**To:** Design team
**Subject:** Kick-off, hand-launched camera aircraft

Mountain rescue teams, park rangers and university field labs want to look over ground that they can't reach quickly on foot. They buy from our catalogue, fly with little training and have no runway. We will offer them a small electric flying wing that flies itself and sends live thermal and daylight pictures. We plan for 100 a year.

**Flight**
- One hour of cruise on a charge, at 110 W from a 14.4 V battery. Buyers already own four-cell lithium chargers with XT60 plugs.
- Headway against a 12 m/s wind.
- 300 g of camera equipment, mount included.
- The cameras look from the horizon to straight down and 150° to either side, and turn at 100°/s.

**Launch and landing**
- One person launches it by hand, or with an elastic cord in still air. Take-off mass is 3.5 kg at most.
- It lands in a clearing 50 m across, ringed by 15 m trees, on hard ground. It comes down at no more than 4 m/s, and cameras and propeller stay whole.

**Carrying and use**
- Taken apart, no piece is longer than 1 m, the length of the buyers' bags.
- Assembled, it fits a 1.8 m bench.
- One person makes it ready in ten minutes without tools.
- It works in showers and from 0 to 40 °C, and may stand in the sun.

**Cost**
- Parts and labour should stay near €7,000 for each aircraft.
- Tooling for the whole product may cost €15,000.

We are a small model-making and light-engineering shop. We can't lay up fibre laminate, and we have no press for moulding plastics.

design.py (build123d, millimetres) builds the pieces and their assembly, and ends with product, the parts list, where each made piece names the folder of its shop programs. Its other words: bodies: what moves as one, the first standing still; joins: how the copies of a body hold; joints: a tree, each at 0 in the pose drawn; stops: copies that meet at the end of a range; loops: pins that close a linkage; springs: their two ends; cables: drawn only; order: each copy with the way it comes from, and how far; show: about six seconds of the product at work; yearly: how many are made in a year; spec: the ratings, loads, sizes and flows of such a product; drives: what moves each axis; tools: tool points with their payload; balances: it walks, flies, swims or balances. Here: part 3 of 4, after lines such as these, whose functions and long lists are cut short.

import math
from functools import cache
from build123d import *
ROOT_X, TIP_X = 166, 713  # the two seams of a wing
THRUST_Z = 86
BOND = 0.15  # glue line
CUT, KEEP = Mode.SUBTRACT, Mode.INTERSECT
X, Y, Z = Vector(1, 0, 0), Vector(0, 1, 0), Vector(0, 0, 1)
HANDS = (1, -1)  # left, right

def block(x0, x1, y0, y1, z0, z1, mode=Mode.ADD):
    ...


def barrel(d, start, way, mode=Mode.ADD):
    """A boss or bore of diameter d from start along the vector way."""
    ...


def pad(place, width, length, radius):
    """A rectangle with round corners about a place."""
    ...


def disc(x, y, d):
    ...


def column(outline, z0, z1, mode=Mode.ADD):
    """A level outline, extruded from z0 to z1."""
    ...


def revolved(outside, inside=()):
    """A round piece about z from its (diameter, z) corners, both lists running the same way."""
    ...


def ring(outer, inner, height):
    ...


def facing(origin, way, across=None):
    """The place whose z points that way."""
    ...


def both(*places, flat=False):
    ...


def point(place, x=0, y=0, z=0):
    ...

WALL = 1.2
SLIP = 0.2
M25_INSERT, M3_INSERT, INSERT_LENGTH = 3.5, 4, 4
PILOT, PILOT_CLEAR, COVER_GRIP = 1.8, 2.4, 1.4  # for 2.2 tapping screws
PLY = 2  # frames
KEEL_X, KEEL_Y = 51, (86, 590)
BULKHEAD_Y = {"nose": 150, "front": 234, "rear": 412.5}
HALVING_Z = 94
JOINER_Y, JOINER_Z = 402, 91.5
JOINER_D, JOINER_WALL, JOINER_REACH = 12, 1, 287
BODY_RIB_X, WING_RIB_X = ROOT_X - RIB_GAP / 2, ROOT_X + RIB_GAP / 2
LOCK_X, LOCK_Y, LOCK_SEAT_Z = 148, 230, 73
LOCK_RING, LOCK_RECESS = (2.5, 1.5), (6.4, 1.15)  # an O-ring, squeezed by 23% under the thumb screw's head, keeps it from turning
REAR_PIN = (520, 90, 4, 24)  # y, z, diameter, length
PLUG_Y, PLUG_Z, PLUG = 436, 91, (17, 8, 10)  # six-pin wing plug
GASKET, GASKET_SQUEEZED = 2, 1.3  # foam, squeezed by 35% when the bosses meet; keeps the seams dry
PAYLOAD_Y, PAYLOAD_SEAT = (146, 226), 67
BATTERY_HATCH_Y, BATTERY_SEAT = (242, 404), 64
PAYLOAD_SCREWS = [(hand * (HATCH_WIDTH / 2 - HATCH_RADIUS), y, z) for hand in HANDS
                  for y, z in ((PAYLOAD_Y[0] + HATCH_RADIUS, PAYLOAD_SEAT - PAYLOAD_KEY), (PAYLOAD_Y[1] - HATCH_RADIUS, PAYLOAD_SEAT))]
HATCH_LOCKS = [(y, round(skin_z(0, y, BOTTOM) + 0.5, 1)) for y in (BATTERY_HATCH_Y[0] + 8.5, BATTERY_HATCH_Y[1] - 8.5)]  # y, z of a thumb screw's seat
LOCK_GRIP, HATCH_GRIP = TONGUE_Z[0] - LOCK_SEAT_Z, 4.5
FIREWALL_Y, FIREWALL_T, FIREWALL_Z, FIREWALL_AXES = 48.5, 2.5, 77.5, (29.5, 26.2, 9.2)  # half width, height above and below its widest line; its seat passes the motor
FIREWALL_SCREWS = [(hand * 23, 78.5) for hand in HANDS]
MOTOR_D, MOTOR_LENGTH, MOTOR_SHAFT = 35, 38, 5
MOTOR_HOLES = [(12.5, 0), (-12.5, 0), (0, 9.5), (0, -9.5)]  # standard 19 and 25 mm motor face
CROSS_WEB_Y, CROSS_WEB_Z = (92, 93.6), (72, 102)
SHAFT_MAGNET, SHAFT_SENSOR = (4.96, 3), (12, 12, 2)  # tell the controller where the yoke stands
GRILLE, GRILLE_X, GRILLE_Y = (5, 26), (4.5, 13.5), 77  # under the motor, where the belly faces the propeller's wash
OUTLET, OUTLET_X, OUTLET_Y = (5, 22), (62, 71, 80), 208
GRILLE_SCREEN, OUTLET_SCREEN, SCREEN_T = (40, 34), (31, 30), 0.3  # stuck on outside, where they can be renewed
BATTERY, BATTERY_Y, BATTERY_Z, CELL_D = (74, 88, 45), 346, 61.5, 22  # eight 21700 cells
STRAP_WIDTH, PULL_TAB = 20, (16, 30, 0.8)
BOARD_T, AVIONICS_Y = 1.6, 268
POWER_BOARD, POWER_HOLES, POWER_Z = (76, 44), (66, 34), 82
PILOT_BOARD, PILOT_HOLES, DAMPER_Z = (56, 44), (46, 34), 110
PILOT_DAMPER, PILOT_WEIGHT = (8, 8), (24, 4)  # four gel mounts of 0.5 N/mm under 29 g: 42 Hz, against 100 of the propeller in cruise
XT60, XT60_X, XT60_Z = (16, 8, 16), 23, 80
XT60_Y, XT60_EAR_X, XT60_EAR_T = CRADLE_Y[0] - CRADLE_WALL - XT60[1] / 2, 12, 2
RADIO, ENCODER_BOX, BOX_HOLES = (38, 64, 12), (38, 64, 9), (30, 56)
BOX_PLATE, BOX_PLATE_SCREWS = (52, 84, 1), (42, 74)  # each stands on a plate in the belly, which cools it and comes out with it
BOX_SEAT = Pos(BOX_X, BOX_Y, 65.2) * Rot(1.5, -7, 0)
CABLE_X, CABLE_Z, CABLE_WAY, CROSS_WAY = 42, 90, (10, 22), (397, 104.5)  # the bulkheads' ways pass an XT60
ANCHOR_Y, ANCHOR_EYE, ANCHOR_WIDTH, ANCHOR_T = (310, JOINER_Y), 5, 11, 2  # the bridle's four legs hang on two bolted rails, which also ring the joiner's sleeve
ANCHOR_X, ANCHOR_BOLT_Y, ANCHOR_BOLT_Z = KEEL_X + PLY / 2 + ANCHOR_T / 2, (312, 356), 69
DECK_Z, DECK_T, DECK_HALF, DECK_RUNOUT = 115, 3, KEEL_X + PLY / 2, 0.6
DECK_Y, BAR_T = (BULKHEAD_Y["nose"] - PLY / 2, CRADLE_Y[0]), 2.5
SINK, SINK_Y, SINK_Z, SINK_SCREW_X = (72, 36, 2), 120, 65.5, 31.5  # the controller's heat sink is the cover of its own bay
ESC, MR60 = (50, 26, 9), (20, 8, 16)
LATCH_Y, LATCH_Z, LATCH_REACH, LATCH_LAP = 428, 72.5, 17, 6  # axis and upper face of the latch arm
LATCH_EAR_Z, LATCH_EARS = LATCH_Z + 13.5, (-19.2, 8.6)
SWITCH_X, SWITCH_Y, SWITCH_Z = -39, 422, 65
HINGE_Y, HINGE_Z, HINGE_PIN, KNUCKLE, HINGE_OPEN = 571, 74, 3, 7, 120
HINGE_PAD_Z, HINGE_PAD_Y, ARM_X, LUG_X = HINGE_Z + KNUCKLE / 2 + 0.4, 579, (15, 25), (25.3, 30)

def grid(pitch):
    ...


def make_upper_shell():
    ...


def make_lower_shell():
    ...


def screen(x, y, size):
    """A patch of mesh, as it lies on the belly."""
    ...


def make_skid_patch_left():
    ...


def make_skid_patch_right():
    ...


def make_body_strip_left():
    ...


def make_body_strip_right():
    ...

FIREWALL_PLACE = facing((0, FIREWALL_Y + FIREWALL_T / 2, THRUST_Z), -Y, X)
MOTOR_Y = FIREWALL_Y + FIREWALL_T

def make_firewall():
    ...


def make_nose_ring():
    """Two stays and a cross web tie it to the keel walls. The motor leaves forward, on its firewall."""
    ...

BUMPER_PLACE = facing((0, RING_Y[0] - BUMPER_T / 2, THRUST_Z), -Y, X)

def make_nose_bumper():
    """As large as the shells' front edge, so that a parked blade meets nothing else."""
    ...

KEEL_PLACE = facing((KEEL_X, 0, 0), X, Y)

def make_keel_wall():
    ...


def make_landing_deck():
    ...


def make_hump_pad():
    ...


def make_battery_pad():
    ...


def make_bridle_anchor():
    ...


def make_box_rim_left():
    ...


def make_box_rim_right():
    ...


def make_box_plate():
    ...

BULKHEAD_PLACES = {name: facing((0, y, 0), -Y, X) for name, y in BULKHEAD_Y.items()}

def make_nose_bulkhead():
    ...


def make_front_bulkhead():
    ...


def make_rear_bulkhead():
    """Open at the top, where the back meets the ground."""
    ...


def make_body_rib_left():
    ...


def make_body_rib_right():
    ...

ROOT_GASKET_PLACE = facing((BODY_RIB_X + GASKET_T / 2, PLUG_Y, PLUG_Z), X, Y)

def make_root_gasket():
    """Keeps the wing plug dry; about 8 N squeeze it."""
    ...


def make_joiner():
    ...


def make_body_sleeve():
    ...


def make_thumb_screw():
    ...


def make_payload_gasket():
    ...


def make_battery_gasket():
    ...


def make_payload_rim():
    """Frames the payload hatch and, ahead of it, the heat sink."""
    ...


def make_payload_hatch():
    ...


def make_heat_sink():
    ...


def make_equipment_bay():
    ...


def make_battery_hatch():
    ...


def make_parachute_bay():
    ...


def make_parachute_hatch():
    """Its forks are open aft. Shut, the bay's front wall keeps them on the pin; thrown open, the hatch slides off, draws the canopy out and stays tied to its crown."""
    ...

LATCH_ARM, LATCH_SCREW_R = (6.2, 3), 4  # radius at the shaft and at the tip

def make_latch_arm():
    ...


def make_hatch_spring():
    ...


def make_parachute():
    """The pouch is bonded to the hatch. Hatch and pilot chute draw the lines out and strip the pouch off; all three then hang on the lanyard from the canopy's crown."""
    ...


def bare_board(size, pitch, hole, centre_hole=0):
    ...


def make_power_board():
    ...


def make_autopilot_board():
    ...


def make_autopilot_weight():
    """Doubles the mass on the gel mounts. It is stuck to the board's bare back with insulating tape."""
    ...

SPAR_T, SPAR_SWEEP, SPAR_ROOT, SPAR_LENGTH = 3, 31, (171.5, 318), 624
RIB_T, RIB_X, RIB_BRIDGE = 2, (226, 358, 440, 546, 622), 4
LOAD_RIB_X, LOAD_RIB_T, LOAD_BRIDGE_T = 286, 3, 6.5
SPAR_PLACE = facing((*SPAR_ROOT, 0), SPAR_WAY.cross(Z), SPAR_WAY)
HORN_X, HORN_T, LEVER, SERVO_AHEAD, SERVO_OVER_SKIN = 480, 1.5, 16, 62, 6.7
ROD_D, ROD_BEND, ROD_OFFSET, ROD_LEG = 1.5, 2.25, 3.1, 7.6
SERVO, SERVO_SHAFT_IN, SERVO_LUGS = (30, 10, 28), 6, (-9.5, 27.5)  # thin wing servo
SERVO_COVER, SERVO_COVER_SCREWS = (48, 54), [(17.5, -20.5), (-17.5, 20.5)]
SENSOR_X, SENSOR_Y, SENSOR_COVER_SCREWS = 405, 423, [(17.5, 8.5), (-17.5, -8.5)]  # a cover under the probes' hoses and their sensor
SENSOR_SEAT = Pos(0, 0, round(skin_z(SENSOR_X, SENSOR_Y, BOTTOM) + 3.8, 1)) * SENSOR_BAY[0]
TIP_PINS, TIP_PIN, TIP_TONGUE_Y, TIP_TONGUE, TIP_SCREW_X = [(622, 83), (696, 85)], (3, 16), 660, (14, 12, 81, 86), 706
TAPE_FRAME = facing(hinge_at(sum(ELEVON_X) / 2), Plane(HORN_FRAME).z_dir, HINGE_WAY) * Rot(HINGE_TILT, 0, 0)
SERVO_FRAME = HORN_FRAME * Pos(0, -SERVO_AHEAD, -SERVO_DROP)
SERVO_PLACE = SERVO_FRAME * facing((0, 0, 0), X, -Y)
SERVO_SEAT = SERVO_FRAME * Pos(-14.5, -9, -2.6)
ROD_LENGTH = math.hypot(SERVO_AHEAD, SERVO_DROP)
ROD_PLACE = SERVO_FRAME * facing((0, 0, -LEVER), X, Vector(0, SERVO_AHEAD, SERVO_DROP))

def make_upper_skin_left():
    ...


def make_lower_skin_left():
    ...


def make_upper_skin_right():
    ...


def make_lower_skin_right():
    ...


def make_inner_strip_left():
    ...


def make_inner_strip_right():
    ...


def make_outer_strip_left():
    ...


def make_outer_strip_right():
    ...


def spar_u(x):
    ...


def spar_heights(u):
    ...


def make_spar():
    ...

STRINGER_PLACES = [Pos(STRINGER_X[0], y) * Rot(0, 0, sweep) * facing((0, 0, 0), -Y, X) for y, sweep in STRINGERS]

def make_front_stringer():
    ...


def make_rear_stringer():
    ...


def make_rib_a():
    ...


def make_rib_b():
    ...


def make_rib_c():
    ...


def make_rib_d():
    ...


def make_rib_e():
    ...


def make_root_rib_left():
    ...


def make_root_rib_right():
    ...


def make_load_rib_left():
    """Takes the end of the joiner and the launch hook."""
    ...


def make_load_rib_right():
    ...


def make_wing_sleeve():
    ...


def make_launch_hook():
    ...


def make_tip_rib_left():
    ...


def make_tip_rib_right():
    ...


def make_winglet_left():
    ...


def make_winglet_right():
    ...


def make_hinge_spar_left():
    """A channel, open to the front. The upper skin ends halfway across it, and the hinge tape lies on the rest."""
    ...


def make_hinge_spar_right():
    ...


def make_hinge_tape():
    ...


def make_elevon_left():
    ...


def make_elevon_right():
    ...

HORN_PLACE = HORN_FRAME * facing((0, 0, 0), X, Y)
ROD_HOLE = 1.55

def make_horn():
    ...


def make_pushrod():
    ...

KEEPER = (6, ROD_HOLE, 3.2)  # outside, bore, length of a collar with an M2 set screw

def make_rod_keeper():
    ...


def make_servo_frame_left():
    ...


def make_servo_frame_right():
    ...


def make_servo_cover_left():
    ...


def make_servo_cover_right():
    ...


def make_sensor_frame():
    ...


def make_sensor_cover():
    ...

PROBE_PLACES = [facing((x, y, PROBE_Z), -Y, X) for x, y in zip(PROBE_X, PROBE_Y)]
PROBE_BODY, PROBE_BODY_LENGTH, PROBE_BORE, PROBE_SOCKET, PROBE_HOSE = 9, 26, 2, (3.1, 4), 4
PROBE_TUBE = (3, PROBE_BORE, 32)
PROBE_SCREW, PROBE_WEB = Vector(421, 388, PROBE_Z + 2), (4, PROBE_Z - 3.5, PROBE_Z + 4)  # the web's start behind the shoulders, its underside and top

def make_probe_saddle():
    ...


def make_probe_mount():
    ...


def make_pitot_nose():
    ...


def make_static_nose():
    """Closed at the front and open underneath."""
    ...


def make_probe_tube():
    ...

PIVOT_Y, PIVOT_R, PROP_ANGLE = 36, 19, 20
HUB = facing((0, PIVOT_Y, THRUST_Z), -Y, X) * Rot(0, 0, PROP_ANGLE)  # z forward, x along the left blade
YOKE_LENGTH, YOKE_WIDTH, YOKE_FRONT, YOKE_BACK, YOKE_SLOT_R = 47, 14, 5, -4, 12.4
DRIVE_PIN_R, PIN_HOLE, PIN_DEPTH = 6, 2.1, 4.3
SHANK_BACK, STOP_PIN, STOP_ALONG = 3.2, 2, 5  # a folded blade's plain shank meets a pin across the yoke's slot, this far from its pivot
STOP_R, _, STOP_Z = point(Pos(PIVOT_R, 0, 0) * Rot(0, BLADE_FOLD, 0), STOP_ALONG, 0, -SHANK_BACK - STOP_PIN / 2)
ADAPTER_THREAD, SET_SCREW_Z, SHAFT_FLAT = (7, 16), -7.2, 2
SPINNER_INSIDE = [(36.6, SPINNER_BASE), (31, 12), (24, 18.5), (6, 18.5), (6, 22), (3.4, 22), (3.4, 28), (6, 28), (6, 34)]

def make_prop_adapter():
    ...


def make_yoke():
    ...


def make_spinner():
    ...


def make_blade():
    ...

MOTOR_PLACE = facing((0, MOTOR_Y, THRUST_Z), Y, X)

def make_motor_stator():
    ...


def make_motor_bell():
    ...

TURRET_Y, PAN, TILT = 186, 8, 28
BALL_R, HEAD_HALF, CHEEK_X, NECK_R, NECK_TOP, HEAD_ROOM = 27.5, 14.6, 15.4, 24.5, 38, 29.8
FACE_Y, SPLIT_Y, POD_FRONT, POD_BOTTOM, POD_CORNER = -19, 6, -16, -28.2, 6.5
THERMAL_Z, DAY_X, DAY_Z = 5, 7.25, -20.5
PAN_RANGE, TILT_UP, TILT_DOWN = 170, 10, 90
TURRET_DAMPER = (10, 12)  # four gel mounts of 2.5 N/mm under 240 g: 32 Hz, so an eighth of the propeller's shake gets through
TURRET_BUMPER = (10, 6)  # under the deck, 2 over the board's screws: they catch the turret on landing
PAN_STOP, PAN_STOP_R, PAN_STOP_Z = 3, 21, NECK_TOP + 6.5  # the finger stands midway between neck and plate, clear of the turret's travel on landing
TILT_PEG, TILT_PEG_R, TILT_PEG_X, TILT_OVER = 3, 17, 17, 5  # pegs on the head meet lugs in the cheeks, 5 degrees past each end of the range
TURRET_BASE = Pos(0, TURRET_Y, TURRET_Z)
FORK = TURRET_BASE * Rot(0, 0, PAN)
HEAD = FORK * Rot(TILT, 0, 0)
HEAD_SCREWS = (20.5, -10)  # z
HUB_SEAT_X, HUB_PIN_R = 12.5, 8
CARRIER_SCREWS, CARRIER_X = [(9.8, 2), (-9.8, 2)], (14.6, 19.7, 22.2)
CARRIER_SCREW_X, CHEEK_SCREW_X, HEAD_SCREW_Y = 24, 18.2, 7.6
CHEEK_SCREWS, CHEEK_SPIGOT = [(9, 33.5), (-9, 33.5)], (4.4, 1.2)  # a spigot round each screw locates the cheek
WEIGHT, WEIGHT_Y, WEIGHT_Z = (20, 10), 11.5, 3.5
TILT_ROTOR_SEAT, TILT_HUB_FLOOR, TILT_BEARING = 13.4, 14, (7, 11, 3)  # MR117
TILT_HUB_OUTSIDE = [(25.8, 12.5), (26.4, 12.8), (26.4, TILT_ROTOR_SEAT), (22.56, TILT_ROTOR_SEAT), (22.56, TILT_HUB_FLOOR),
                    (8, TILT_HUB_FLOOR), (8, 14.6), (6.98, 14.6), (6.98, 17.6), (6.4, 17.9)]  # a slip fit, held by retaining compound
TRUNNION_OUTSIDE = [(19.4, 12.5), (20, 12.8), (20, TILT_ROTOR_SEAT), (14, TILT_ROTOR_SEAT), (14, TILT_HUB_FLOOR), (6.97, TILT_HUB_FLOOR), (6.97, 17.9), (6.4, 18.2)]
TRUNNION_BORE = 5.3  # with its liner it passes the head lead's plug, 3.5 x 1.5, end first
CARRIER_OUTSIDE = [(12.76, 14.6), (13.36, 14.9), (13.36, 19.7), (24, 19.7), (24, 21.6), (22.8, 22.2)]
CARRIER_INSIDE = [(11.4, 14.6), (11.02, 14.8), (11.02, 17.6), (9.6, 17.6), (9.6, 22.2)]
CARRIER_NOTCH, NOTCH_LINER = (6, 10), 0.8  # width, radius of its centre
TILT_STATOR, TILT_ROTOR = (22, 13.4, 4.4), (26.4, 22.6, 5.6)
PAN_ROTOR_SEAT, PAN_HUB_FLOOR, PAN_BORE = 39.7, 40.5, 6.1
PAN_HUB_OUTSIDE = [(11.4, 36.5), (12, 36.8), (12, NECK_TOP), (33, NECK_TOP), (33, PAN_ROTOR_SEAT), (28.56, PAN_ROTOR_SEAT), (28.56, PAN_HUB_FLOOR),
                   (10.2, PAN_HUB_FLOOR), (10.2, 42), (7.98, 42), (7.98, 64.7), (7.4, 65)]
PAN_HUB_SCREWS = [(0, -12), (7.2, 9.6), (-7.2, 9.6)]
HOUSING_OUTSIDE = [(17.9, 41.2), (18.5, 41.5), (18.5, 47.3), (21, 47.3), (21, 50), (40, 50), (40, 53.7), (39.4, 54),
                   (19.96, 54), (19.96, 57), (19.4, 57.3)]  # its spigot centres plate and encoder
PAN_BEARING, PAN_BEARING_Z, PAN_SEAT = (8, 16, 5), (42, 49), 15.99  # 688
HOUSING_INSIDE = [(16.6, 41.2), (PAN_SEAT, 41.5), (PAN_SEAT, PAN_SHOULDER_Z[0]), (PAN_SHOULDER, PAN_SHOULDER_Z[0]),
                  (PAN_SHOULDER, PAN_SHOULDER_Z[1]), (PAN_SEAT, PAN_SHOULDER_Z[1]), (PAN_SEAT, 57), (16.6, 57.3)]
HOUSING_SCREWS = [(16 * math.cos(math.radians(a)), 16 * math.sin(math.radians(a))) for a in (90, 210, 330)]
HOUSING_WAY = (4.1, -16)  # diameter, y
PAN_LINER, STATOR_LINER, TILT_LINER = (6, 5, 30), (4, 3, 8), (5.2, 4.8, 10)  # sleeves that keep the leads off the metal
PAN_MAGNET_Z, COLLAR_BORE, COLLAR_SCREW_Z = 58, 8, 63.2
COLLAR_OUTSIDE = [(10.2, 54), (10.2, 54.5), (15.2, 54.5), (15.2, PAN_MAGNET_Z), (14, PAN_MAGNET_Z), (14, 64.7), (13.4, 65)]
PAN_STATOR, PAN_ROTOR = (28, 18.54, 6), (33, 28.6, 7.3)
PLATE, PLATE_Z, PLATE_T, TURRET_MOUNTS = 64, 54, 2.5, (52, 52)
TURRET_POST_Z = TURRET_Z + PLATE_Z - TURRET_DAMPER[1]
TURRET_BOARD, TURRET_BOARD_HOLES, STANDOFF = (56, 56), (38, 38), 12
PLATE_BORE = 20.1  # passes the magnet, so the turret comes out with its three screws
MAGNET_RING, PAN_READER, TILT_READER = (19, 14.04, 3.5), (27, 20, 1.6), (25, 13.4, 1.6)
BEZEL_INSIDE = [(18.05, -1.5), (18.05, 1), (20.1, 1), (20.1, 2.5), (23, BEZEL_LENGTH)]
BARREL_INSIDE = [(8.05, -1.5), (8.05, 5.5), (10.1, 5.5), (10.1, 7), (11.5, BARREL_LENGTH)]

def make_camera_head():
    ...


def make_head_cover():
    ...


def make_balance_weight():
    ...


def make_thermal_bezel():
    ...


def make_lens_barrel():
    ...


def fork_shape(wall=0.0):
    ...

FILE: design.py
def make_cheek():
    with BuildPart() as hollow:
        add(fork_shape(WALL))
        for y, z in CARRIER_SCREWS:
            barrel(6.6, (CARRIER_X[2], y, z), X * 6, CUT)
        block(CARRIER_X[2] - 1.5, 30, -5, 5, -15, -8, CUT)
        for y, z in CHEEK_SCREWS:
            barrel(6.8, (CHEEK_X - 1, y, z), X * 12, CUT)
        for hand in HANDS:  # lugs of the tilt stop
            with Locations(Rot(hand * ((TILT_UP + TILT_DOWN) / 2 + TILT_OVER), 0, 0)):
                block(CHEEK_X - 1, TILT_PEG_X + 2, hand * TILT_PEG / 2, hand * (TILT_PEG / 2 + 3), 2 - TILT_PEG_R, -BALL_R, CUT)
    with BuildPart() as liner:  # keeps the leads off the edges of the carrier's notch
        width, centre = CARRIER_NOTCH[0] - 2 * SLIP, CARRIER_NOTCH[1]
        with BuildSketch(Plane.YZ.offset(CARRIER_X[1])):
            with Locations((0, centre + 3)):
                SlotCenterToCenter(6, width, rotation=90)
                SlotCenterToCenter(6, width - 2 * NOTCH_LINER, rotation=90, mode=CUT)
            with Locations((0, centre + 7)):
                Rectangle(10, 10, mode=CUT)
        extrude(amount=8)
        add(fork_shape(0.5), mode=KEEP)
        block(CARRIER_X[2] + 0.3, 30, -1.6, 1.6, 0, centre, CUT)
    with BuildPart() as part:
        add(fork_shape())
        add(hollow.part, mode=CUT)
        block(-30, CHEEK_X, -30, 30, -30, 40, CUT)
        barrel(CARRIER_OUTSIDE[3][0] + SLIP, (CARRIER_X[2], 0, 0), -X * 4, CUT)
        add(liner.part)
        for y, z in CARRIER_SCREWS:
            barrel(2.3, (CARRIER_X[2], y, z), X * 6, CUT)
            barrel(4.4, (CARRIER_SCREW_X, y, z), X * 6, CUT)
        for y, z in CHEEK_SCREWS:
            barrel(PILOT_CLEAR, (CHEEK_X, y, z), X * 4, CUT)
            barrel(CHEEK_SPIGOT[0] + 0.3, (CHEEK_X, y, z), X * (CHEEK_SPIGOT[1] + SLIP), CUT)
            barrel(4.6, (CHEEK_SCREW_X, y, z), X * 10, CUT)
    return part.part


NECK_SCREW_Z = NECK_TOP - 3.5


def make_neck():
    with BuildPart() as part:
        barrel(2 * NECK_R, (0, 0, 20), Z * (NECK_TOP - 20))
        block(-CHEEK_X, CHEEK_X, -30, 30, 0, 40, KEEP)
        block(-PAN_STOP / 2, PAN_STOP / 2, PAN_STOP_R, NECK_R - 0.1, NECK_TOP, PAN_STOP_Z + PAN_STOP + 0.5)  # lug of the pan stop
        barrel(2 * HEAD_ROOM, (-20, 0, 0), X * 40, CUT)
        barrel(PAN_HUB_OUTSIDE[1][0] + SLIP, (0, 0, NECK_TOP), -Z * 6.8, CUT)
        block(-20, 20, -2, 2, HEAD_ROOM + 1.4, NECK_TOP - 2, CUT)  # way for the leads, to both cheeks
        for x, y in PAN_HUB_SCREWS:
            barrel(2.3, (x, y, NECK_TOP), -Z * 5, CUT)
            barrel(4.4, (x, y, NECK_SCREW_Z), -Z * 15, CUT)
        for y, z in CHEEK_SCREWS:
            for hand in HANDS:
                barrel(CHEEK_SPIGOT[0], (hand * CHEEK_X, y, z), X * hand * CHEEK_SPIGOT[1])
                barrel(PILOT, (hand * (CHEEK_X + CHEEK_SPIGOT[1]), y, z), -X * hand * 5.8, CUT)
    return part.part


def make_tilt_hub():
    with BuildPart() as part:
        add(revolved(TILT_HUB_OUTSIDE))
        barrel(PIN_HOLE, (HUB_PIN_R, 0, HUB_SEAT_X), Z * 2, CUT)
    return part.part


def make_trunnion():
    return revolved(TRUNNION_OUTSIDE, [(TRUNNION_BORE, TRUNNION_OUTSIDE[0][1]), (TRUNNION_BORE, TRUNNION_OUTSIDE[-1][1])])


def make_bearing_carrier():
    with BuildPart() as part:
        add(revolved(CARRIER_OUTSIDE, CARRIER_INSIDE))
        for x, y in CARRIER_SCREWS:
            barrel(2, (x, y, CARRIER_X[1]), Z * 3, CUT)
        with BuildSketch(Plane.XY.offset(CARRIER_X[1])):
            with Locations((0, CARRIER_NOTCH[1] + 3)):
                SlotCenterToCenter(6, CARRIER_NOTCH[0], rotation=90)  # way for the leads
        extrude(amount=3, mode=CUT)
    return part.part


def make_pan_hub():
    with BuildPart() as part:
        add(revolved(PAN_HUB_OUTSIDE))
        barrel(PAN_BORE, (0, 0, 30), Z * 35, CUT)
        for x, y in PAN_HUB_SCREWS:
            barrel(2, (x, y, NECK_TOP), Z * 3, CUT)
    return part.part


def make_pan_housing():
    with BuildPart() as part:
        add(revolved(HOUSING_OUTSIDE, HOUSING_INSIDE))
        for x, y in HOUSING_SCREWS:
            barrel(2.5, (x, y, PLATE_Z), -Z * 5, CUT)
        barrel(HOUSING_WAY[0], (0, HOUSING_WAY[1], PLATE_Z), -Z * 5, CUT)  # way for the stator's leads
    return part.part


def make_pan_collar():
    with BuildPart() as part:
        add(revolved(COLLAR_OUTSIDE, [(COLLAR_BORE, COLLAR_OUTSIDE[0][1]), (COLLAR_BORE, COLLAR_OUTSIDE[-1][1])]))
        barrel(2, (0, 0, COLLAR_SCREW_Z), X * 8, CUT)
    return part.part


def make_turret_plate():
    with BuildPart() as part:
        with BuildSketch():
            RectangleRounded(PLATE, PLATE, 6)
            for turn in range(4):
                add(pad(Rot(0, 0, 90 * turn) * Pos(PLATE / 2, 0), 21, 28, 5), mode=CUT)
            Circle(PLATE_BORE / 2, mode=CUT)
            with GridLocations(*TURRET_MOUNTS, 2, 2):
                Circle(1.7, mode=CUT)
            with GridLocations(*TURRET_BOARD_HOLES, 2, 2):
                Circle(1.25, mode=CUT)
            with Locations(*HOUSING_SCREWS):
                Circle(1.45, mode=CUT)
            add(disc(0, HOUSING_WAY[1], HOUSING_WAY[0] + SLIP), mode=CUT)
        extrude(amount=PLATE_T / 2, both=True)
    return part.part


def make_turret_board():
    return bare_board(TURRET_BOARD, TURRET_BOARD_HOLES, 2.7, 8)


# ---------------------------------------------------------------- bought parts
def screw(d, length, head, drive):
    """A screw whose head is the (diameter, z) corners; drive is a hexagon's width, or 0 for a cross recess."""
    top = head[-1][1]
    with BuildPart() as part:
        add(revolved([(0.76 * d, -length), (d, 0.12 * d - length), (d, 0), *head]))
        with BuildSketch(Plane.XY.offset(top)):
            if drive:
                RegularPolygon(drive / 2, 6, major_radius=False)
            else:
                Rectangle(d, 0.25 * d)
                Rectangle(0.25 * d, d)
        extrude(amount=-0.55 * top, mode=CUT)
    return part.part


def button_screw(d, length):
    across, high = {2.5: (4.7, 1.4), 3: (5.7, 1.65)}[d]
    return screw(d, length, [(across, 0), (across, 0.15 * high), (0.91 * across, 0.4 * high), (0.46 * across, high)], d - 1)


def pan_screw(length):
    return screw(2, length, [(4, 0), (4, 0.7), (2.4, 1.6)], 0)


def tapping(length):
    with BuildPart() as part:
        add(screw(2.2, length - 1.76, [(4.2, 0), (4.2, 1.05), (2.8, 1.83)], 0))
        add(revolved([(0.4, -length), (2.2, 1.76 - length), (2.2, 2.5 - length)]))
    return part.part


def set_screw(d, length):
    with BuildPart() as part:
        add(revolved([(0.76 * d, -length), (d, 0.12 * d - length), (d, 0)]))
        with BuildSketch():
            RegularPolygon(d / 4, 6, major_radius=False)
        extrude(amount=-0.4 * d, mode=CUT)
    return part.part


def nut(d, flats, height, collar=0):
    with BuildPart() as part:
        with BuildSketch():
            RegularPolygon(flats / 2, 6, major_radius=False)
        extrude(amount=height)
        add(revolved([(flats, 0), (1.16 * flats, 0.16 * height), (1.16 * flats, 0.84 * height), (flats, height)]), mode=KEEP)
        if collar:
            add(revolved([(0.95 * flats, height), (0.8 * flats, height + collar)]))
        barrel(d, (0, 0, 0), Z * 10, CUT)
    return part.part


def dowel(d, length):
    return revolved([(0.8 * d, 0), (d, 0.1 * d), (d, length - 0.1 * d), (0.8 * d, length)])


def insert(d):
    return revolved([(d + 1, -INSERT_LENGTH), (d + 1, 0)], [(d, -INSERT_LENGTH), (d, 0)])


def bearing_rings(bore, outside, width):
    race = 0.32 * (outside - bore)
    return ring(bore + race, bore, width), ring(outside, bore + race + 0.1, width)


def wound_stator(outside, bore, height):
    with BuildPart() as part:
        add(ring(outside, bore, height))
        with PolarLocations(outside / 2, 12):
            Box(0.55 * (outside - bore), 1, 3 * height, mode=CUT)
    return part.part


def damper(d, height):
    with BuildPart() as part:
        add(revolved([(3, -4), (3, 0), (d, 0), (d, 1.5), (d - 1.5, height / 2), (d, height - 1.5), (d, height)]))
        barrel(3, (0, 0, height), -Z * 4, CUT)
    return part.part


def bumper(d, height):
    return revolved([(d, 0), (d - 1, height - 1), (d - 3, height)])


def make_standoff():
    with BuildPart() as part:
        with BuildSketch():
            RegularPolygon(2.5, 6, major_radius=False)
        extrude(amount=STANDOFF)
        barrel(2.5, (0, 0, 0), -Z * 4)
        barrel(2.5, (0, 0, STANDOFF), -Z * 6, CUT)
    return part.part


def case(size, radius=2, holes=()):
    """A boxed unit that stands on z = 0, with tapped M2.5 holes underneath."""
    with BuildPart() as part:
        with BuildSketch():
            RectangleRounded(*size[:2], radius)
        extrude(amount=size[2])
        chamfer(part.edges().group_by(Axis.Z)[-1], min(0.6, radius / 2, size[2] / 3))
        for x, y in holes:
            barrel(2.5, (x, y, 0), Z * 5, CUT)
    return part.part


def make_battery():
    width, length, height = BATTERY
    with BuildPart() as part:
        with BuildSketch(Plane.YZ):
            with Locations((0, height / 2)):
                RectangleRounded(length - 8, height - 3, 2)
                with GridLocations((length - CELL_D) / 3 - 0.1, height - CELL_D, 4, 2):
                    Circle(CELL_D / 2)
        extrude(amount=width / 2 - 2, both=True)
        for hand in HANDS:
            extrude(pad(facing((hand * width / 2, 0, height / 2), X, Y), length, height, CELL_D / 2 - 0.5), amount=3, dir=-X * hand)
        column(pad(Pos(0, 12 - length / 2 - PULL_TAB[1] / 2 - 6), PULL_TAB[0], PULL_TAB[1] + 12, 2), 0.3 - PULL_TAB[2], 0.3)  # the pull tab
    return part.part


def make_battery_strap():
    with BuildPart() as part:
        with BuildSketch(Plane.XZ):
            with Locations((0, (BATTERY[2] + 1.5) / 2)):
                RectangleRounded(BATTERY[0] + 2.4, BATTERY[2] + 1.5 + 2.4, 1.2)
                Rectangle(BATTERY[0], BATTERY[2] + 1.5, mode=CUT)
        extrude(amount=STRAP_WIDTH / 2, both=True)
    return part.part


def plug_half(size, pins, pin_d, male):
    """One half of a plug, mating at z = 0."""
    with BuildPart() as part:
        add(case(size, 1))
        for x, y in pins:
            barrel(pin_d, (x, y, 0), Z * (-5 if male else 5.5), Mode.ADD if male else CUT)
    return part.part


WING_PLUG_PINS = [(x, y) for x in (-5, 0, 5) for y in (-1.9, 1.9)]
XT60_PINS, MR60_PINS = [(-3.6, 0), (3.6, 0)], [(-6.2, 0), (0, 0), (6.2, 0)]
ESC_SUPPLY, ESC_PHASES = Pos(-14, 0, ESC[2]) * Rot(0, 0, 90), Pos(11, 6, ESC[2])


def make_supply_plug():
    with BuildPart() as part:
        add(plug_half(XT60, XT60_PINS, 3.5, True))
        column(pad(Pos(), 2 * XT60_EAR_X + 7, XT60[1] - 1, 3), 0, XT60_EAR_T)
        for hand in HANDS:
            barrel(PILOT_CLEAR, (hand * XT60_EAR_X, 0, 0), Z * XT60_EAR_T, CUT)
    return part.part


def make_motor_controller():
    with BuildPart() as part:
        add(case(ESC))
        for place, pins in ((ESC_SUPPLY, XT60_PINS), (ESC_PHASES, MR60_PINS)):
            for x, y in pins:
                barrel(3.5, point(place, x, y), Z * 5)
    return part.part


def o_ring(bore, cord):
    with BuildPart() as part:
        Torus((bore + cord) / 2, cord / 2)
    return part.part


def make_wing_servo():
    length, thickness, height = SERVO
    with BuildPart() as part:
        block(-SERVO_SHAFT_IN, length - SERVO_SHAFT_IN, -thickness / 2, thickness / 2, -3 - height, -3)
        fillet(part.edges().filter_by(Axis.Z), 1)
        barrel(9, (0, 0, -3), Z * 1.2)
        barrel(5.1, (0, 0, -1), -Z * 4, CUT)
        with BuildSketch(Plane.XZ):
            with Locations((sum(SERVO_LUGS) / 2, -14)):
                SlotCenterToCenter(SERVO_LUGS[1] - SERVO_LUGS[0], 6)
                with GridLocations(SERVO_LUGS[1] - SERVO_LUGS[0], 0, 2, 1):
                    Circle(PILOT_CLEAR / 2, mode=CUT)
        extrude(amount=1, both=True)
    return part.part


def make_servo_arm():
    """The output shaft with its arm, which lies along x about z = 0."""
    with BuildPart() as part:
        with BuildSketch():
            Circle(3.8)
            Polygon((0, -3.3), (LEVER, -2.3), (LEVER, 2.3), (0, 3.3), align=None)
            with Locations((LEVER, 0)):
                Circle(2.3)
                Circle(ROD_HOLE / 2, mode=CUT)
        extrude(amount=HORN_T / 2, both=True)
        barrel(5, (0, 0, 0), -Z * 4.9)
        barrel(3.6, (0, 0, 0), Z * 1.5)
    return part.part


def make_servo_disc():
    with BuildPart() as part:
        add(revolved([(5, -4.6), (5, -2.5), (2 * LATCH_ARM[0], -2.5), (2 * LATCH_ARM[0], 0)]))
        for hand in HANDS:
            barrel(2, (hand * LATCH_SCREW_R, 0, 0), -Z * 3, CUT)
    return part.part


def make_latch_servo():
    with BuildPart() as part:
        block(-16.7, 6.1, -6.1, 6.1, -15.9, 6.8)
        block(-21.4, 10.8, -6.1, 6.1, 0, 2.5)
        fillet(part.edges().filter_by(Axis.Z), 0.6)
        barrel(11.6, (0, 0, 6.8), Z * 4)
        barrel(5.1, (0, 0, 10.8), -Z * 2, CUT)
        for x in LATCH_EARS:
            barrel(PILOT_CLEAR, (x, 0, 0), Z * 3, CUT)  # opened up for the screws
    return part.part


def make_arming_switch():
    with BuildPart() as part:
        add(revolved([(6.8, -16), (6.8, -4), (7, -4), (7, 0), (11.5, 0), (11.5, 1.2), (10, 2), (6, 2), (6, 3.5), (5, 4)]))
        with GridLocations(4, 0, 2, 1):
            block(-0.8, 0.8, -0.3, 0.3, -20, -16)
    return part.part


def camera(body, lens_d, lens_length):
    """A camera module that looks along z, its lens ending at z = 0."""
    with BuildPart() as part:
        block(-body[0] / 2, body[0] / 2, -body[0] / 2, body[0] / 2, -lens_length - body[1], -lens_length)
        fillet(part.edges().filter_by(Axis.Z), 1.5)
        barrel(lens_d, (0, 0, 0), -Z * lens_length)
        barrel(0.7 * lens_d, (0, 0, 0), -Z * 0.5, CUT)
    return part.part


def make_airspeed_sensor():
    with BuildPart() as part:
        add(case((22, 14, 6), 1))
        for x in (-4, 4):
            barrel(3, (x, 0, 5), Z * 7)
    return part.part


def make_thermal_camera():
    return camera((21, 11), 18, 5)


def make_day_camera():
    return camera((10, 8), 8, 9)


# ---------------------------------------------------------------- assembly
def on_axis(place, z):
    return place * Pos(0, 0, z)


def along(frame, way, spots):
    return [frame * facing(spot, way) for spot in spots]


BLADE_PLACES = [HUB * Rot(0, 0, turn) * Pos(PIVOT_R, 0, 0) for turn in (0, 180)]
CHEEK_PLACES = [FORK * Rot(0, 0, turn) for turn in (0, 180)]
CARRIER_PLACES = [place * facing((0, 0, 0), X, Y) for place in CHEEK_PLACES]
TILT_HUB_PLACE, TRUNNION_PLACE = (HEAD * facing((0, 0, 0), hand * X, -Z) for hand in HANDS)
BEZEL_PLACE = HEAD * facing((0, FACE_Y, THERMAL_Z), -Y, X)
BARREL_PLACES = [HEAD * facing((hand * DAY_X, POD_FRONT, DAY_Z), -Y, X) for hand in HANDS]
PLATE_TOP = PLATE_Z + PLATE_T
TURRET_POSTS = [Pos(x, TURRET_Y + y, TURRET_POST_Z) for x, y in grid(TURRET_MOUNTS)]
PILOT_POSTS = [facing((x, AVIONICS_Y + y, DAMPER_Z), -Z) for x, y in grid(PILOT_HOLES)]
POWER_POSTS = [facing((x, AVIONICS_Y + y, POWER_Z), -Z) for x, y in grid(POWER_HOLES)]
STANDOFF_PLACES = [TURRET_BASE * Pos(x, y, PLATE_TOP) for x, y in grid(TURRET_BOARD_HOLES)]
FIREWALL_POSTS = [facing((x, MOTOR_Y, z), -Y) for x, z in FIREWALL_SCREWS]
PAYLOAD_POSTS = [facing(spot, -Z) for spot in PAYLOAD_SCREWS]

SINK_POSTS = [facing((hand * SINK_SCREW_X, SINK_Y, SINK_Z), -Z) for hand in HANDS]
ESC_PLACE = Pos(0, SINK_Y, SINK_Z)
THUMB_PLACES = [*both(facing((LOCK_X, LOCK_Y, LOCK_SEAT_Z), -Z)), *(facing((0, y, z), -Z) for y, z in HATCH_LOCKS)]
BOX_PLACES = both(BOX_SEAT)
ANCHOR_BOLTS = both(*(facing((KEEL_X - PLY / 2, y, ANCHOR_BOLT_Z), -X) for y in ANCHOR_BOLT_Y))
POWER_PLACE, PILOT_PLACE = (Pos(0, AVIONICS_Y, z) * Rot(0, 180, 0) for z in (POWER_Z, DAMPER_Z - PILOT_DAMPER[1]))  # parts and sockets face the hatch
XT60_PLACE = Pos(XT60_X, XT60_Y, XT60_Z)
LATCH_PLACE = facing((0, LATCH_Y, LATCH_EAR_Z), -Z, X)
LATCH_ARM_PLACE = facing((0, LATCH_Y, LATCH_Z), -Z, Y)
HINGE_PLACE = facing((0, HINGE_Y, HINGE_Z), X, Y)
RIB_PLACES = [both(facing((x, 0, 0), X, Y), flat=True) for x in RIB_X]
AIRSPEED_U = round(spar_u(398))
AIRSPEED_PLACE = SPAR_PLACE * Pos(AIRSPEED_U, round(sum(spar_heights(AIRSPEED_U)) / 2), SPAR_T / 2)
KEEPER_PLACES = both(*(ROD_PLACE * Pos(x, 0, -HORN_T / 2 - 0.25 - KEEPER[2]) * Rot(0, 0, turn) for x, turn in ((0, 180), (ROD_LENGTH, 0))))
GNSS, GNSS_Y, GNSS_Z = (26, 26, 8), 466, 86  # high and dry either way up, and far from both aerials
GNSS_PLACE = Pos(WALL + GNSS[0] / 2 - BODY_RIB_X, GNSS_Y, GNSS_Z)
AERIAL, AERIAL_X, AERIAL_Y = (70, 12, 1), -101, 320  # one lies along and one across, so that each fills the other's nulls
AERIAL_PLACES = [facing((BODY_RIB_X - WALL, AERIAL_Y, HALVING_Z), -X, Y), facing((AERIAL_X, BULKHEAD_Y["front"] + PLY / 2, CABLE_Z), Y, X)]

if __name__ == "__main__":
    keel_wall, root_gasket, thumb_screw, spar, wing_sleeve = make_keel_wall(), make_root_gasket(), make_thumb_screw(), make_spar(), make_wing_sleeve()
    rib_a, rib_b, rib_c, rib_d, rib_e = make_rib_a(), make_rib_b(), make_rib_c(), make_rib_d(), make_rib_e()
    front_stringer, rear_stringer, bridle_anchor, box_plate = make_front_stringer(), make_rear_stringer(), make_bridle_anchor(), make_box_plate()
    launch_hook, hinge_tape, horn, pushrod, rod_keeper = make_launch_hook(), make_hinge_tape(), make_horn(), make_pushrod(), make_rod_keeper()
    cheek, bearing_carrier, lens_barrel = make_cheek(), make_bearing_carrier(), make_lens_barrel()
    blade, wing_servo, wing_servo_arm, standoff, day_camera = make_blade(), make_wing_servo(), make_servo_arm(), make_standoff(), make_day_camera()
    pan_inner, pan_outer = bearing_rings(*PAN_BEARING)
    tilt_inner, tilt_outer = bearing_rings(*TILT_BEARING)
    tapping_screw, m25_screw, m25_insert, m3_insert = tapping(6.5), button_screw(2.5, 6), insert(2.5), insert(3)

    assembly = Compound(children=[
        Location() * make_lower_shell(),  # Lower shell-1
        Location() * make_upper_shell(),  # Upper shell-1
        Location() * make_skid_patch_left(),  # Left skid patch-1
        Location() * make_skid_patch_right(),  # Right skid patch-1
        Location() * make_body_strip_left(),  # Left body strip-1
        Location() * make_body_strip_right(),  # Right body strip-1
        Location() * screen(0, GRILLE_Y, GRILLE_SCREEN),  # Grille screen-1
        Location() * screen(OUTLET_X[1], OUTLET_Y, OUTLET_SCREEN),  # Left outlet screen-1
        Location() * screen(-OUTLET_X[1], OUTLET_Y, OUTLET_SCREEN),  # Right outlet screen-1
        Location() * make_nose_ring(),  # Nose ring-1
        BUMPER_PLACE * make_nose_bumper(),  # Nose bumper-1
        FIREWALL_PLACE * make_firewall(),  # Firewall-1
        *[place * keel_wall for place in both(KEEL_PLACE, flat=True)],  # Keel wall
        Pos(0, sum(DECK_Y) / 2, DECK_Z + DECK_T / 2) * make_landing_deck(),  # Landing deck-1
        Location() * make_hump_pad(),  # Hump pad-1
        Location() * make_battery_pad(),  # Battery pad-1
        *[place * bridle_anchor for place in both(facing((ANCHOR_X, 0, 0), X, Y), flat=True)],  # Bridle anchor
        *[place * ring(7, 3.2, 0.5) for place in ANCHOR_BOLTS],  # Anchor washer
        *[on_axis(place, 0.5) * button_screw(3, 10) for place in ANCHOR_BOLTS],  # Anchor screw
        *[place * facing((0, 0, -PLY - ANCHOR_T), -Z) * nut(3, 5.5, 2.4, 1.6) for place in ANCHOR_BOLTS],  # Anchor nut
        BULKHEAD_PLACES["nose"] * make_nose_bulkhead(),  # Nose bulkhead-1
        BULKHEAD_PLACES["front"] * make_front_bulkhead(),  # Front bulkhead-1
        BULKHEAD_PLACES["rear"] * make_rear_bulkhead(),  # Rear bulkhead-1
        Location() * make_body_rib_left(),  # Left body rib-1
        Location() * make_body_rib_right(),  # Right body rib-1
        *[place * root_gasket for place in both(ROOT_GASKET_PLACE, flat=True)],  # Root gasket
        facing((-BODY_RIB_X, JOINER_Y, JOINER_Z), X) * make_body_sleeve(),  # Body sleeve-1
        facing((-JOINER_REACH, JOINER_Y, JOINER_Z), X) * make_joiner(),  # Joiner-1
        *[place * thumb_screw for place in THUMB_PLACES],  # Thumb screw
        *[on_axis(place, -LOCK_RECESS[1] / 2) * o_ring(*LOCK_RING) for place in THUMB_PLACES[:2]],  # Lock ring
        *[on_axis(place, -grip) * m3_insert for place, grip in zip(THUMB_PLACES, 2 * [LOCK_GRIP] + 2 * [HATCH_GRIP])],  # Lock insert
        Location() * make_payload_rim(),  # Payload rim-1
        Pos(0, sum(PAYLOAD_Y) / 2, PAYLOAD_SEAT - GASKET / 2) * make_payload_gasket(),  # Payload gasket-1
        Location() * make_payload_hatch(),  # Payload hatch-1
        *[place * m25_insert for place in PAYLOAD_POSTS],  # Payload insert
        *[on_axis(place, 2) * m25_screw for place in PAYLOAD_POSTS],  # Payload screw
        facing((0, SINK_Y, SINK_Z - SINK[2]), -Z, X) * make_heat_sink(),  # Heat sink-1
        *[place * m25_insert for place in SINK_POSTS],  # Sink insert
        *[on_axis(place, SINK[2]) * m25_screw for place in SINK_POSTS],  # Sink screw
        ESC_PLACE * make_motor_controller(),  # Motor controller-1
        ESC_PLACE * ESC_SUPPLY * plug_half(XT60, XT60_PINS, 3.5, False),  # Controller plug-1
        ESC_PLACE * ESC_PHASES * plug_half(MR60, MR60_PINS, 3.5, False),  # Motor plug-1
        Location() * make_equipment_bay(),  # Equipment bay-1
        Pos(0, sum(BATTERY_HATCH_Y) / 2, BATTERY_SEAT - GASKET / 2) * make_battery_gasket(),  # Battery gasket-1
        Location() * make_battery_hatch(),  # Battery hatch-1
        Pos(0, BATTERY_Y, BATTERY_Z) * make_battery(),  # Battery-1
        Pos(0, BATTERY_Y, BATTERY_Z) * make_battery_strap(),  # Battery strap-1
        XT60_PLACE * make_supply_plug(),  # Supply plug-1
        *[place * tapping_screw for place in along(XT60_PLACE, -Z, [(hand * XT60_EAR_X, 0, 0) for hand in HANDS])],  # Supply plug screw
        XT60_PLACE * Rot(180, 0, 0) * plug_half(XT60, XT60_PINS, 3.5, False),  # Battery socket-1
        POWER_PLACE * make_power_board(),  # Power board-1
        *[place * m25_insert for place in POWER_POSTS],  # Power board insert
        *[on_axis(place, BOARD_T) * m25_screw for place in POWER_POSTS],  # Power board screw
        PILOT_PLACE * make_autopilot_board(),  # Autopilot board-1
        *[place * m3_insert for place in PILOT_POSTS],  # Autopilot insert
        *[place * damper(*PILOT_DAMPER) for place in PILOT_POSTS],  # Autopilot damper
        *[on_axis(place, PILOT_DAMPER[1] + BOARD_T) * button_screw(3, 5) for place in PILOT_POSTS],  # Autopilot screw
        PILOT_PLACE * facing((0, 0, -BOND), -Z) * make_autopilot_weight(),  # Autopilot weight-1
        GNSS_PLACE * case(GNSS),  # Satellite receiver-1
        Location() * make_box_rim_left(),  # Left box rim-1
        Location() * make_box_rim_right(),  # Right box rim-1
        *[on_axis(place, -BOX_PLATE[2] / 2) * box_plate for place in BOX_PLACES],  # Box plate
        *[place * facing((x, y, -BOX_PLATE[2]), -Z) * tapping_screw for place in BOX_PLACES for x, y in grid(BOX_PLATE_SCREWS)],  # Box plate screw
        BOX_PLACES[0] * case(ENCODER_BOX, 2, grid(BOX_HOLES)),  # Video encoder-1
        BOX_PLACES[1] * case(RADIO, 2, grid(BOX_HOLES)),  # Radio-1
        *[place * facing((x, y, -BOX_PLATE[2]), -Z) * button_screw(2.5, 5) for place in BOX_PLACES for x, y in grid(BOX_HOLES)],  # Box screw
        *[place * case(AERIAL) for place in AERIAL_PLACES],  # Aerial
        *[place * plug_half(PLUG, WING_PLUG_PINS, 1, False) for place in both(facing((BODY_RIB_X, PLUG_Y, PLUG_Z), -X, Y))],  # Wing socket
        Location() * make_parachute_bay(),  # Parachute bay-1
        Location() * make_parachute(),  # Parachute-1
        Location() * make_parachute_hatch(),  # Parachute hatch-1
        HINGE_PLACE * make_hatch_spring(),  # Hatch spring-1
        on_axis(HINGE_PLACE, -LUG_X[1]) * dowel(HINGE_PIN, 2 * LUG_X[1]),  # Hatch pin-1
        LATCH_PLACE * make_latch_servo(),  # Latch servo-1
        LATCH_ARM_PLACE * make_servo_disc(),  # Latch disc-1
        on_axis(LATCH_ARM_PLACE, HORN_T / 2) * make_latch_arm(),  # Latch arm-1
        *[LATCH_ARM_PLACE * Pos(hand * LATCH_SCREW_R, 0, HORN_T) * pan_screw(4) for hand in HANDS],  # Latch arm screw
        *[LATCH_PLACE * Pos(x, 0, 2.5) * tapping(9.5) for x in LATCH_EARS],  # Latch screw
        facing((SWITCH_X, SWITCH_Y, SWITCH_Z), -Z, X) * make_arming_switch(),  # Arming switch-1

        Location() * make_lower_skin_left(),  # Left lower skin-1
        Location() * make_lower_skin_right(),  # Right lower skin-1
        Location() * make_upper_skin_left(),  # Left upper skin-1
        Location() * make_upper_skin_right(),  # Right upper skin-1
        *[place * spar for place in both(SPAR_PLACE, flat=True)],  # Spar
        *[place * front_stringer for place in both(STRINGER_PLACES[0], flat=True)],  # Front stringer
        *[place * rear_stringer for place in both(STRINGER_PLACES[1], flat=True)],  # Rear stringer
        Location() * make_inner_strip_left(),  # Left inner strip-1
        Location() * make_inner_strip_right(),  # Right inner strip-1
        Location() * make_outer_strip_left(),  # Left outer strip-1
        Location() * make_outer_strip_right(),  # Right outer strip-1
        *[place * rib_a for place in RIB_PLACES[0]],  # Rib A
        *[place * rib_b for place in RIB_PLACES[1]],  # Rib B
        *[place * rib_c for place in RIB_PLACES[2]],  # Rib C
        *[place * rib_d for place in RIB_PLACES[3]],  # Rib D
        *[place * rib_e for place in RIB_PLACES[4]],  # Rib E
        Location() * make_root_rib_left(),  # Left root rib-1
        Location() * make_root_rib_right(),  # Right root rib-1
        Location() * make_load_rib_left(),  # Left load rib-1
        Location() * make_load_rib_right(),  # Right load rib-1
        Location() * make_tip_rib_left(),  # Left tip rib-1
        Location() * make_tip_rib_right(),  # Right tip rib-1
        Location() * make_hinge_spar_left(),  # Left hinge spar-1
        Location() * make_hinge_spar_right(),  # Right hinge spar-1
        *[place * wing_sleeve for place in both(facing((WING_RIB_X, JOINER_Y, JOINER_Z), X))],  # Wing sleeve
        *[place * dowel(*REAR_PIN[2:]) for place in both(facing((ROOT_X - REAR_PIN[3] / 2, *REAR_PIN[:2]), X))],  # Rear pin
        *[place * plug_half(PLUG, WING_PLUG_PINS, 1, True) for place in both(facing((WING_RIB_X, PLUG_Y, PLUG_Z), X, Y))],  # Wing plug
        *[place * launch_hook for place in both(facing((LOAD_RIB_X, 0, 0), X, Y), flat=True)],  # Launch hook
        Location() * make_winglet_left(),  # Left winglet-1
        Location() * make_winglet_right(),  # Right winglet-1
        *[place * dowel(*TIP_PIN) for place in both(*(facing((TIP_X - TIP_PIN[1] / 2, y, z), X) for y, z in TIP_PINS))],  # Tip pin
        *[place * tapping_screw for place in both(facing((TIP_SCREW_X, TIP_TONGUE_Y, TIP_TONGUE[2] - 1.8), -Z))],  # Tip screw
        Location() * make_elevon_left(),  # Left elevon-1
        Location() * make_elevon_right(),  # Right elevon-1
        *[place * hinge_tape for place in both(TAPE_FRAME, flat=True)],  # Hinge tape
        *[place * horn for place in both(HORN_PLACE, flat=True)],  # Horn
        *[place * pushrod for place in both(ROD_PLACE)],  # Pushrod
        *[place * rod_keeper for place in KEEPER_PLACES],  # Rod keeper
        *[place * facing((ROD_D / 2 + 2, 0, KEEPER[2] / 2), X) * set_screw(2, 2) for place in KEEPER_PLACES],  # Keeper screw
        Location() * make_servo_frame_left(),  # Left servo frame-1
        Location() * make_servo_frame_right(),  # Right servo frame-1
        Location() * make_servo_cover_left(),  # Left servo cover-1
        Location() * make_servo_cover_right(),  # Right servo cover-1
        *[place * wing_servo for place in both(SERVO_PLACE)],  # Wing servo
        *[place * wing_servo_arm for place in both(SERVO_FRAME * facing((0, 0, 0), X, -Z))],  # Servo arm
        *[place * tapping_screw for place in both(*along(SERVO_FRAME, -Z, [(-14, -y, -1) for y in SERVO_LUGS]))],  # Servo screw
        *[place * tapping_screw for place in both(*along(SERVO_SEAT, -Z, [(x, y, -COVER_GRIP) for x, y in SERVO_COVER_SCREWS]))],  # Servo cover screw
        Location() * make_probe_saddle(),  # Probe saddle-1
        Location() * make_probe_mount(),  # Probe mount-1
        PROBE_PLACES[0] * make_pitot_nose(),  # Pitot nose-1
        PROBE_PLACES[1] * make_static_nose(),  # Static nose-1
        *[on_axis(place, PROBE_SOCKET[1] - PROBE_TUBE[2]) * make_probe_tube() for place in PROBE_PLACES],  # Probe tube
        Pos(PROBE_SCREW) * tapping_screw,  # Probe screw-1
        AIRSPEED_PLACE * make_airspeed_sensor(),  # Airspeed sensor-1
        Location() * make_sensor_frame(),  # Sensor frame-1
        Location() * make_sensor_cover(),  # Sensor cover-1
        *[place * tapping_screw for place in along(SENSOR_SEAT, -Z, [(x, y, -COVER_GRIP) for x, y in SENSOR_COVER_SCREWS])],  # Sensor cover screw

        *[place * m25_insert for place in FIREWALL_POSTS],  # Firewall insert
        *[on_axis(place, FIREWALL_T) * m25_screw for place in FIREWALL_POSTS],  # Firewall screw
        MOTOR_PLACE * make_motor_stator(),  # Motor stator-1
        MOTOR_PLACE * make_motor_bell(),  # Motor bell-1
        on_axis(MOTOR_PLACE, MOTOR_LENGTH - 1) * revolved([(SHAFT_MAGNET[0], 0), SHAFT_MAGNET]),  # Shaft magnet-1
        facing((0, CROSS_WEB_Y[1], THRUST_Z), Y, X) * case(SHAFT_SENSOR, 1),  # Shaft sensor-1
        *[FIREWALL_PLACE * Pos(x, y, FIREWALL_T / 2) * button_screw(3, 6) for x, y in MOTOR_HOLES],  # Motor screw
        HUB * make_prop_adapter(),  # Propeller adapter-1
        HUB * facing((0, SHAFT_FLAT + 5, SET_SCREW_Z), Y) * set_screw(3, 5),  # Adapter set screw-1
        HUB * Pos(DRIVE_PIN_R, 0, YOKE_BACK - 4) * dowel(2, 8),  # Drive pin-1
        HUB * make_yoke(),  # Yoke-1
        *[place * dowel(STOP_PIN, YOKE_WIDTH) for place in along(HUB, Y, [(hand * STOP_R, -YOKE_WIDTH / 2, STOP_Z) for hand in HANDS])],  # Stop pin
        on_axis(HUB, YOKE_FRONT) * ring(16, 8.4, 1.6),  # Yoke washer-1
        on_axis(HUB, YOKE_FRONT + 1.6) * nut(8, 13, 6.8, 2.4),  # Yoke nut-1
        *[place * blade for place in BLADE_PLACES],  # Blade
        *[place * facing((0, YOKE_WIDTH / 2, 0), Y) * button_screw(3, 20) for place in BLADE_PLACES],  # Blade screw
        *[place * facing((0, -YOKE_WIDTH / 2, 0), -Y) * nut(3, 5.5, 2.4, 1.6) for place in BLADE_PLACES],  # Blade nut
        HUB * make_spinner(),  # Spinner-1
        on_axis(HUB, SPINNER_INSIDE[-2][1]) * screw(3, 12, [(5.5, 0), (5.5, 2.7), (5, 3)], 2.5),  # Spinner screw-1

        *[place * m3_insert for place in TURRET_POSTS],  # Turret insert
        *[place * damper(*TURRET_DAMPER) for place in TURRET_POSTS],  # Turret damper
        *[facing((x, TURRET_Y + y, DECK_Z), -Z) * bumper(*TURRET_BUMPER) for x, y in grid(TURRET_BOARD_HOLES)],  # Turret bumper
        *[on_axis(place, TURRET_DAMPER[1] + PLATE_T) * button_screw(3, 6) for place in TURRET_POSTS],  # Turret screw
        on_axis(TURRET_BASE, PLATE_Z + PLATE_T / 2) * make_turret_plate(),  # Turret plate-1
        *[place * standoff for place in STANDOFF_PLACES],  # Standoff
        on_axis(TURRET_BASE, PLATE_TOP + STANDOFF) * make_turret_board(),  # Turret board-1
        *[on_axis(place, STANDOFF + BOARD_T) * m25_screw for place in STANDOFF_PLACES],  # Turret board screw
        TURRET_BASE * make_pan_housing(),  # Pan housing-1
        *[TURRET_BASE * Pos(x, y, PLATE_TOP) * m25_screw for x, y in HOUSING_SCREWS],  # Housing screw
        on_axis(TURRET_BASE, HOUSING_OUTSIDE[2][1] - PAN_STATOR[2]) * wound_stator(*PAN_STATOR),  # Pan stator-1
        on_axis(FORK, PAN_ROTOR_SEAT) * ring(*PAN_ROTOR),  # Pan rotor-1
        *[on_axis(TURRET_BASE, z) * pan_outer for z in PAN_BEARING_Z],  # Pan bearing outer
        *[on_axis(FORK, z) * pan_inner for z in PAN_BEARING_Z],  # Pan bearing inner
        FORK * make_pan_hub(),  # Pan hub-1
        on_axis(FORK, PAN_HUB_OUTSIDE[0][1] - 0.5) * ring(*PAN_LINER),  # Pan liner-1
        TURRET_BASE * Pos(0, HOUSING_WAY[1], PLATE_TOP - 7) * ring(*STATOR_LINER),  # Stator liner-1
        FORK * make_pan_collar(),  # Pan collar-1
        FORK * facing((7, 0, COLLAR_SCREW_Z), X) * set_screw(2, 3),  # Collar set screw-1
        on_axis(TURRET_BASE, PLATE_TOP) * ring(*PAN_READER),  # Pan encoder-1
        on_axis(FORK, PAN_MAGNET_Z) * ring(*MAGNET_RING),  # Pan magnet-1
        FORK * make_neck(),  # Neck-1
        *[place * pan_screw(6) for place in along(FORK, -Z, [(x, y, NECK_SCREW_Z) for x, y in PAN_HUB_SCREWS])],  # Neck screw
        *[place * cheek for place in CHEEK_PLACES],  # Cheek
        *[place * Pos(y, z, CHEEK_SCREW_X) * tapping_screw for place in CARRIER_PLACES for y, z in CHEEK_SCREWS],  # Cheek screw
        *[place * bearing_carrier for place in CARRIER_PLACES],  # Bearing carrier
        *[place * Pos(y, z, CARRIER_SCREW_X) * pan_screw(4) for place in CARRIER_PLACES for y, z in CARRIER_SCREWS],  # Carrier screw
        *[on_axis(place, CARRIER_X[0]) * tilt_outer for place in CARRIER_PLACES],  # Tilt bearing outer
        *[on_axis(place, CARRIER_X[0]) * tilt_inner for place in (TILT_HUB_PLACE, TRUNNION_PLACE)],  # Tilt bearing inner
        on_axis(CARRIER_PLACES[0], CARRIER_X[1] - TILT_STATOR[2]) * wound_stator(*TILT_STATOR),  # Tilt stator-1
        on_axis(TILT_HUB_PLACE, TILT_ROTOR_SEAT) * ring(*TILT_ROTOR),  # Tilt rotor-1
        on_axis(CARRIER_PLACES[1], CARRIER_X[1] - TILT_READER[2]) * ring(*TILT_READER),  # Tilt encoder-1
        on_axis(TRUNNION_PLACE, TILT_ROTOR_SEAT) * ring(*MAGNET_RING),  # Tilt magnet-1
        TILT_HUB_PLACE * make_tilt_hub(),  # Tilt hub-1
        TILT_HUB_PLACE * Pos(HUB_PIN_R, 0, TILT_HUB_FLOOR - 4) * dowel(2, 4),  # Hub pin-1
        TRUNNION_PLACE * make_trunnion(),  # Trunnion-1
        on_axis(TRUNNION_PLACE, HUB_SEAT_X - 1) * ring(*TILT_LINER),  # Tilt liner-1
        HEAD * make_camera_head(),  # Camera head-1
        HEAD * make_head_cover(),  # Head cover-1
        *[place * tapping_screw for place in along(HEAD, Y, [(0, HEAD_SCREW_Y, z) for z in HEAD_SCREWS])],  # Head screw
        HEAD * facing((0, WEIGHT_Y, WEIGHT_Z), Y) * make_balance_weight(),  # Balance weight-1
        BEZEL_PLACE * make_thermal_bezel(),  # Thermal bezel-1
        on_axis(BEZEL_PLACE, BEZEL_INSIDE[1][1]) * make_thermal_camera(),  # Thermal camera-1
        on_axis(BEZEL_PLACE, BEZEL_INSIDE[1][1]) * revolved([(20, 0), (20, 1)]),  # Thermal window-1
        BEZEL_PLACE * facing((0, 0, -15), -Z) * case((12, 12, 2), 1),  # Head gyro-1
        *[place * lens_barrel for place in BARREL_PLACES],  # Lens barrel
        *[on_axis(place, BARREL_INSIDE[1][1]) * day_camera for place in BARREL_PLACES],  # Day camera
        *[on_axis(place, BARREL_INSIDE[1][1]) * revolved([(10, 0), (10, 1)]) for place in BARREL_PLACES],  # Lens window
    ])


# ---------------------------------------------------------------- product
GREY, BLACK, WHITE = "#cdd0d2 paint", "black paint", "white plastic"
ALLOY, STRONG_ALLOY = "aluminium 6061-T6", "aluminium 7075-T6"
SIDES = (("Left", 1, 1), ("Right", 2, -1))  # name, copy number, hand


def made(material, finish, *names, **words):
    return {name: {"folder": name.lower().replace(" ", "_"), "material": material, "finish": finish, **words} for name in names}


def handed(*names):
    return [f"{side} {name}" for name in names for side, _, _ in SIDES]


def standard(size, *names, **words):
    return {name: {"bought": size, **words} for name in names}


def unit(name, sold_as, grams, finish="black plastic", material="ABS", **words):
    return {name: {"bought": sold_as, "grams": grams, "finish": finish, "material": material, **words}}


def thread(d, start, end, male=False):
    return {"male": male, "d": d, "pitch": {2: 0.4, 2.5: 0.45, 3: 0.5}[d], "from": list(start), "to": list(end)}


def copies(name, count, first=1):
    return [f"{name}-{k}" for k in range(first, first + count)]


def one(*names):
    return [f"{name}-1" for name in names]


def xyz(vector, hand=1):
    x, y, z = Vector(vector)
    return [round(hand * x, 4), round(y, 4), round(z, 4)]


def way_of(place, x=0, y=0, z=1):
    return point(place, x, y, z) - point(place)


def glue(piece, *others):
    return [[piece, other, "glue"] for other in others]


def put(pieces, way=None, travel=30, hand=1, **words):
    step = {"put": [pieces] if isinstance(pieces, str) else pieces, **words}
    return {**step, "from": xyz(way, hand), "travel": travel} if way else step


def group(name, *steps):
    return {"group": name, "steps": list(steps)}


MOTOR = "brushless outrunner motor 2820, 750 KV, 14.4 V 35 A, shaft 5"
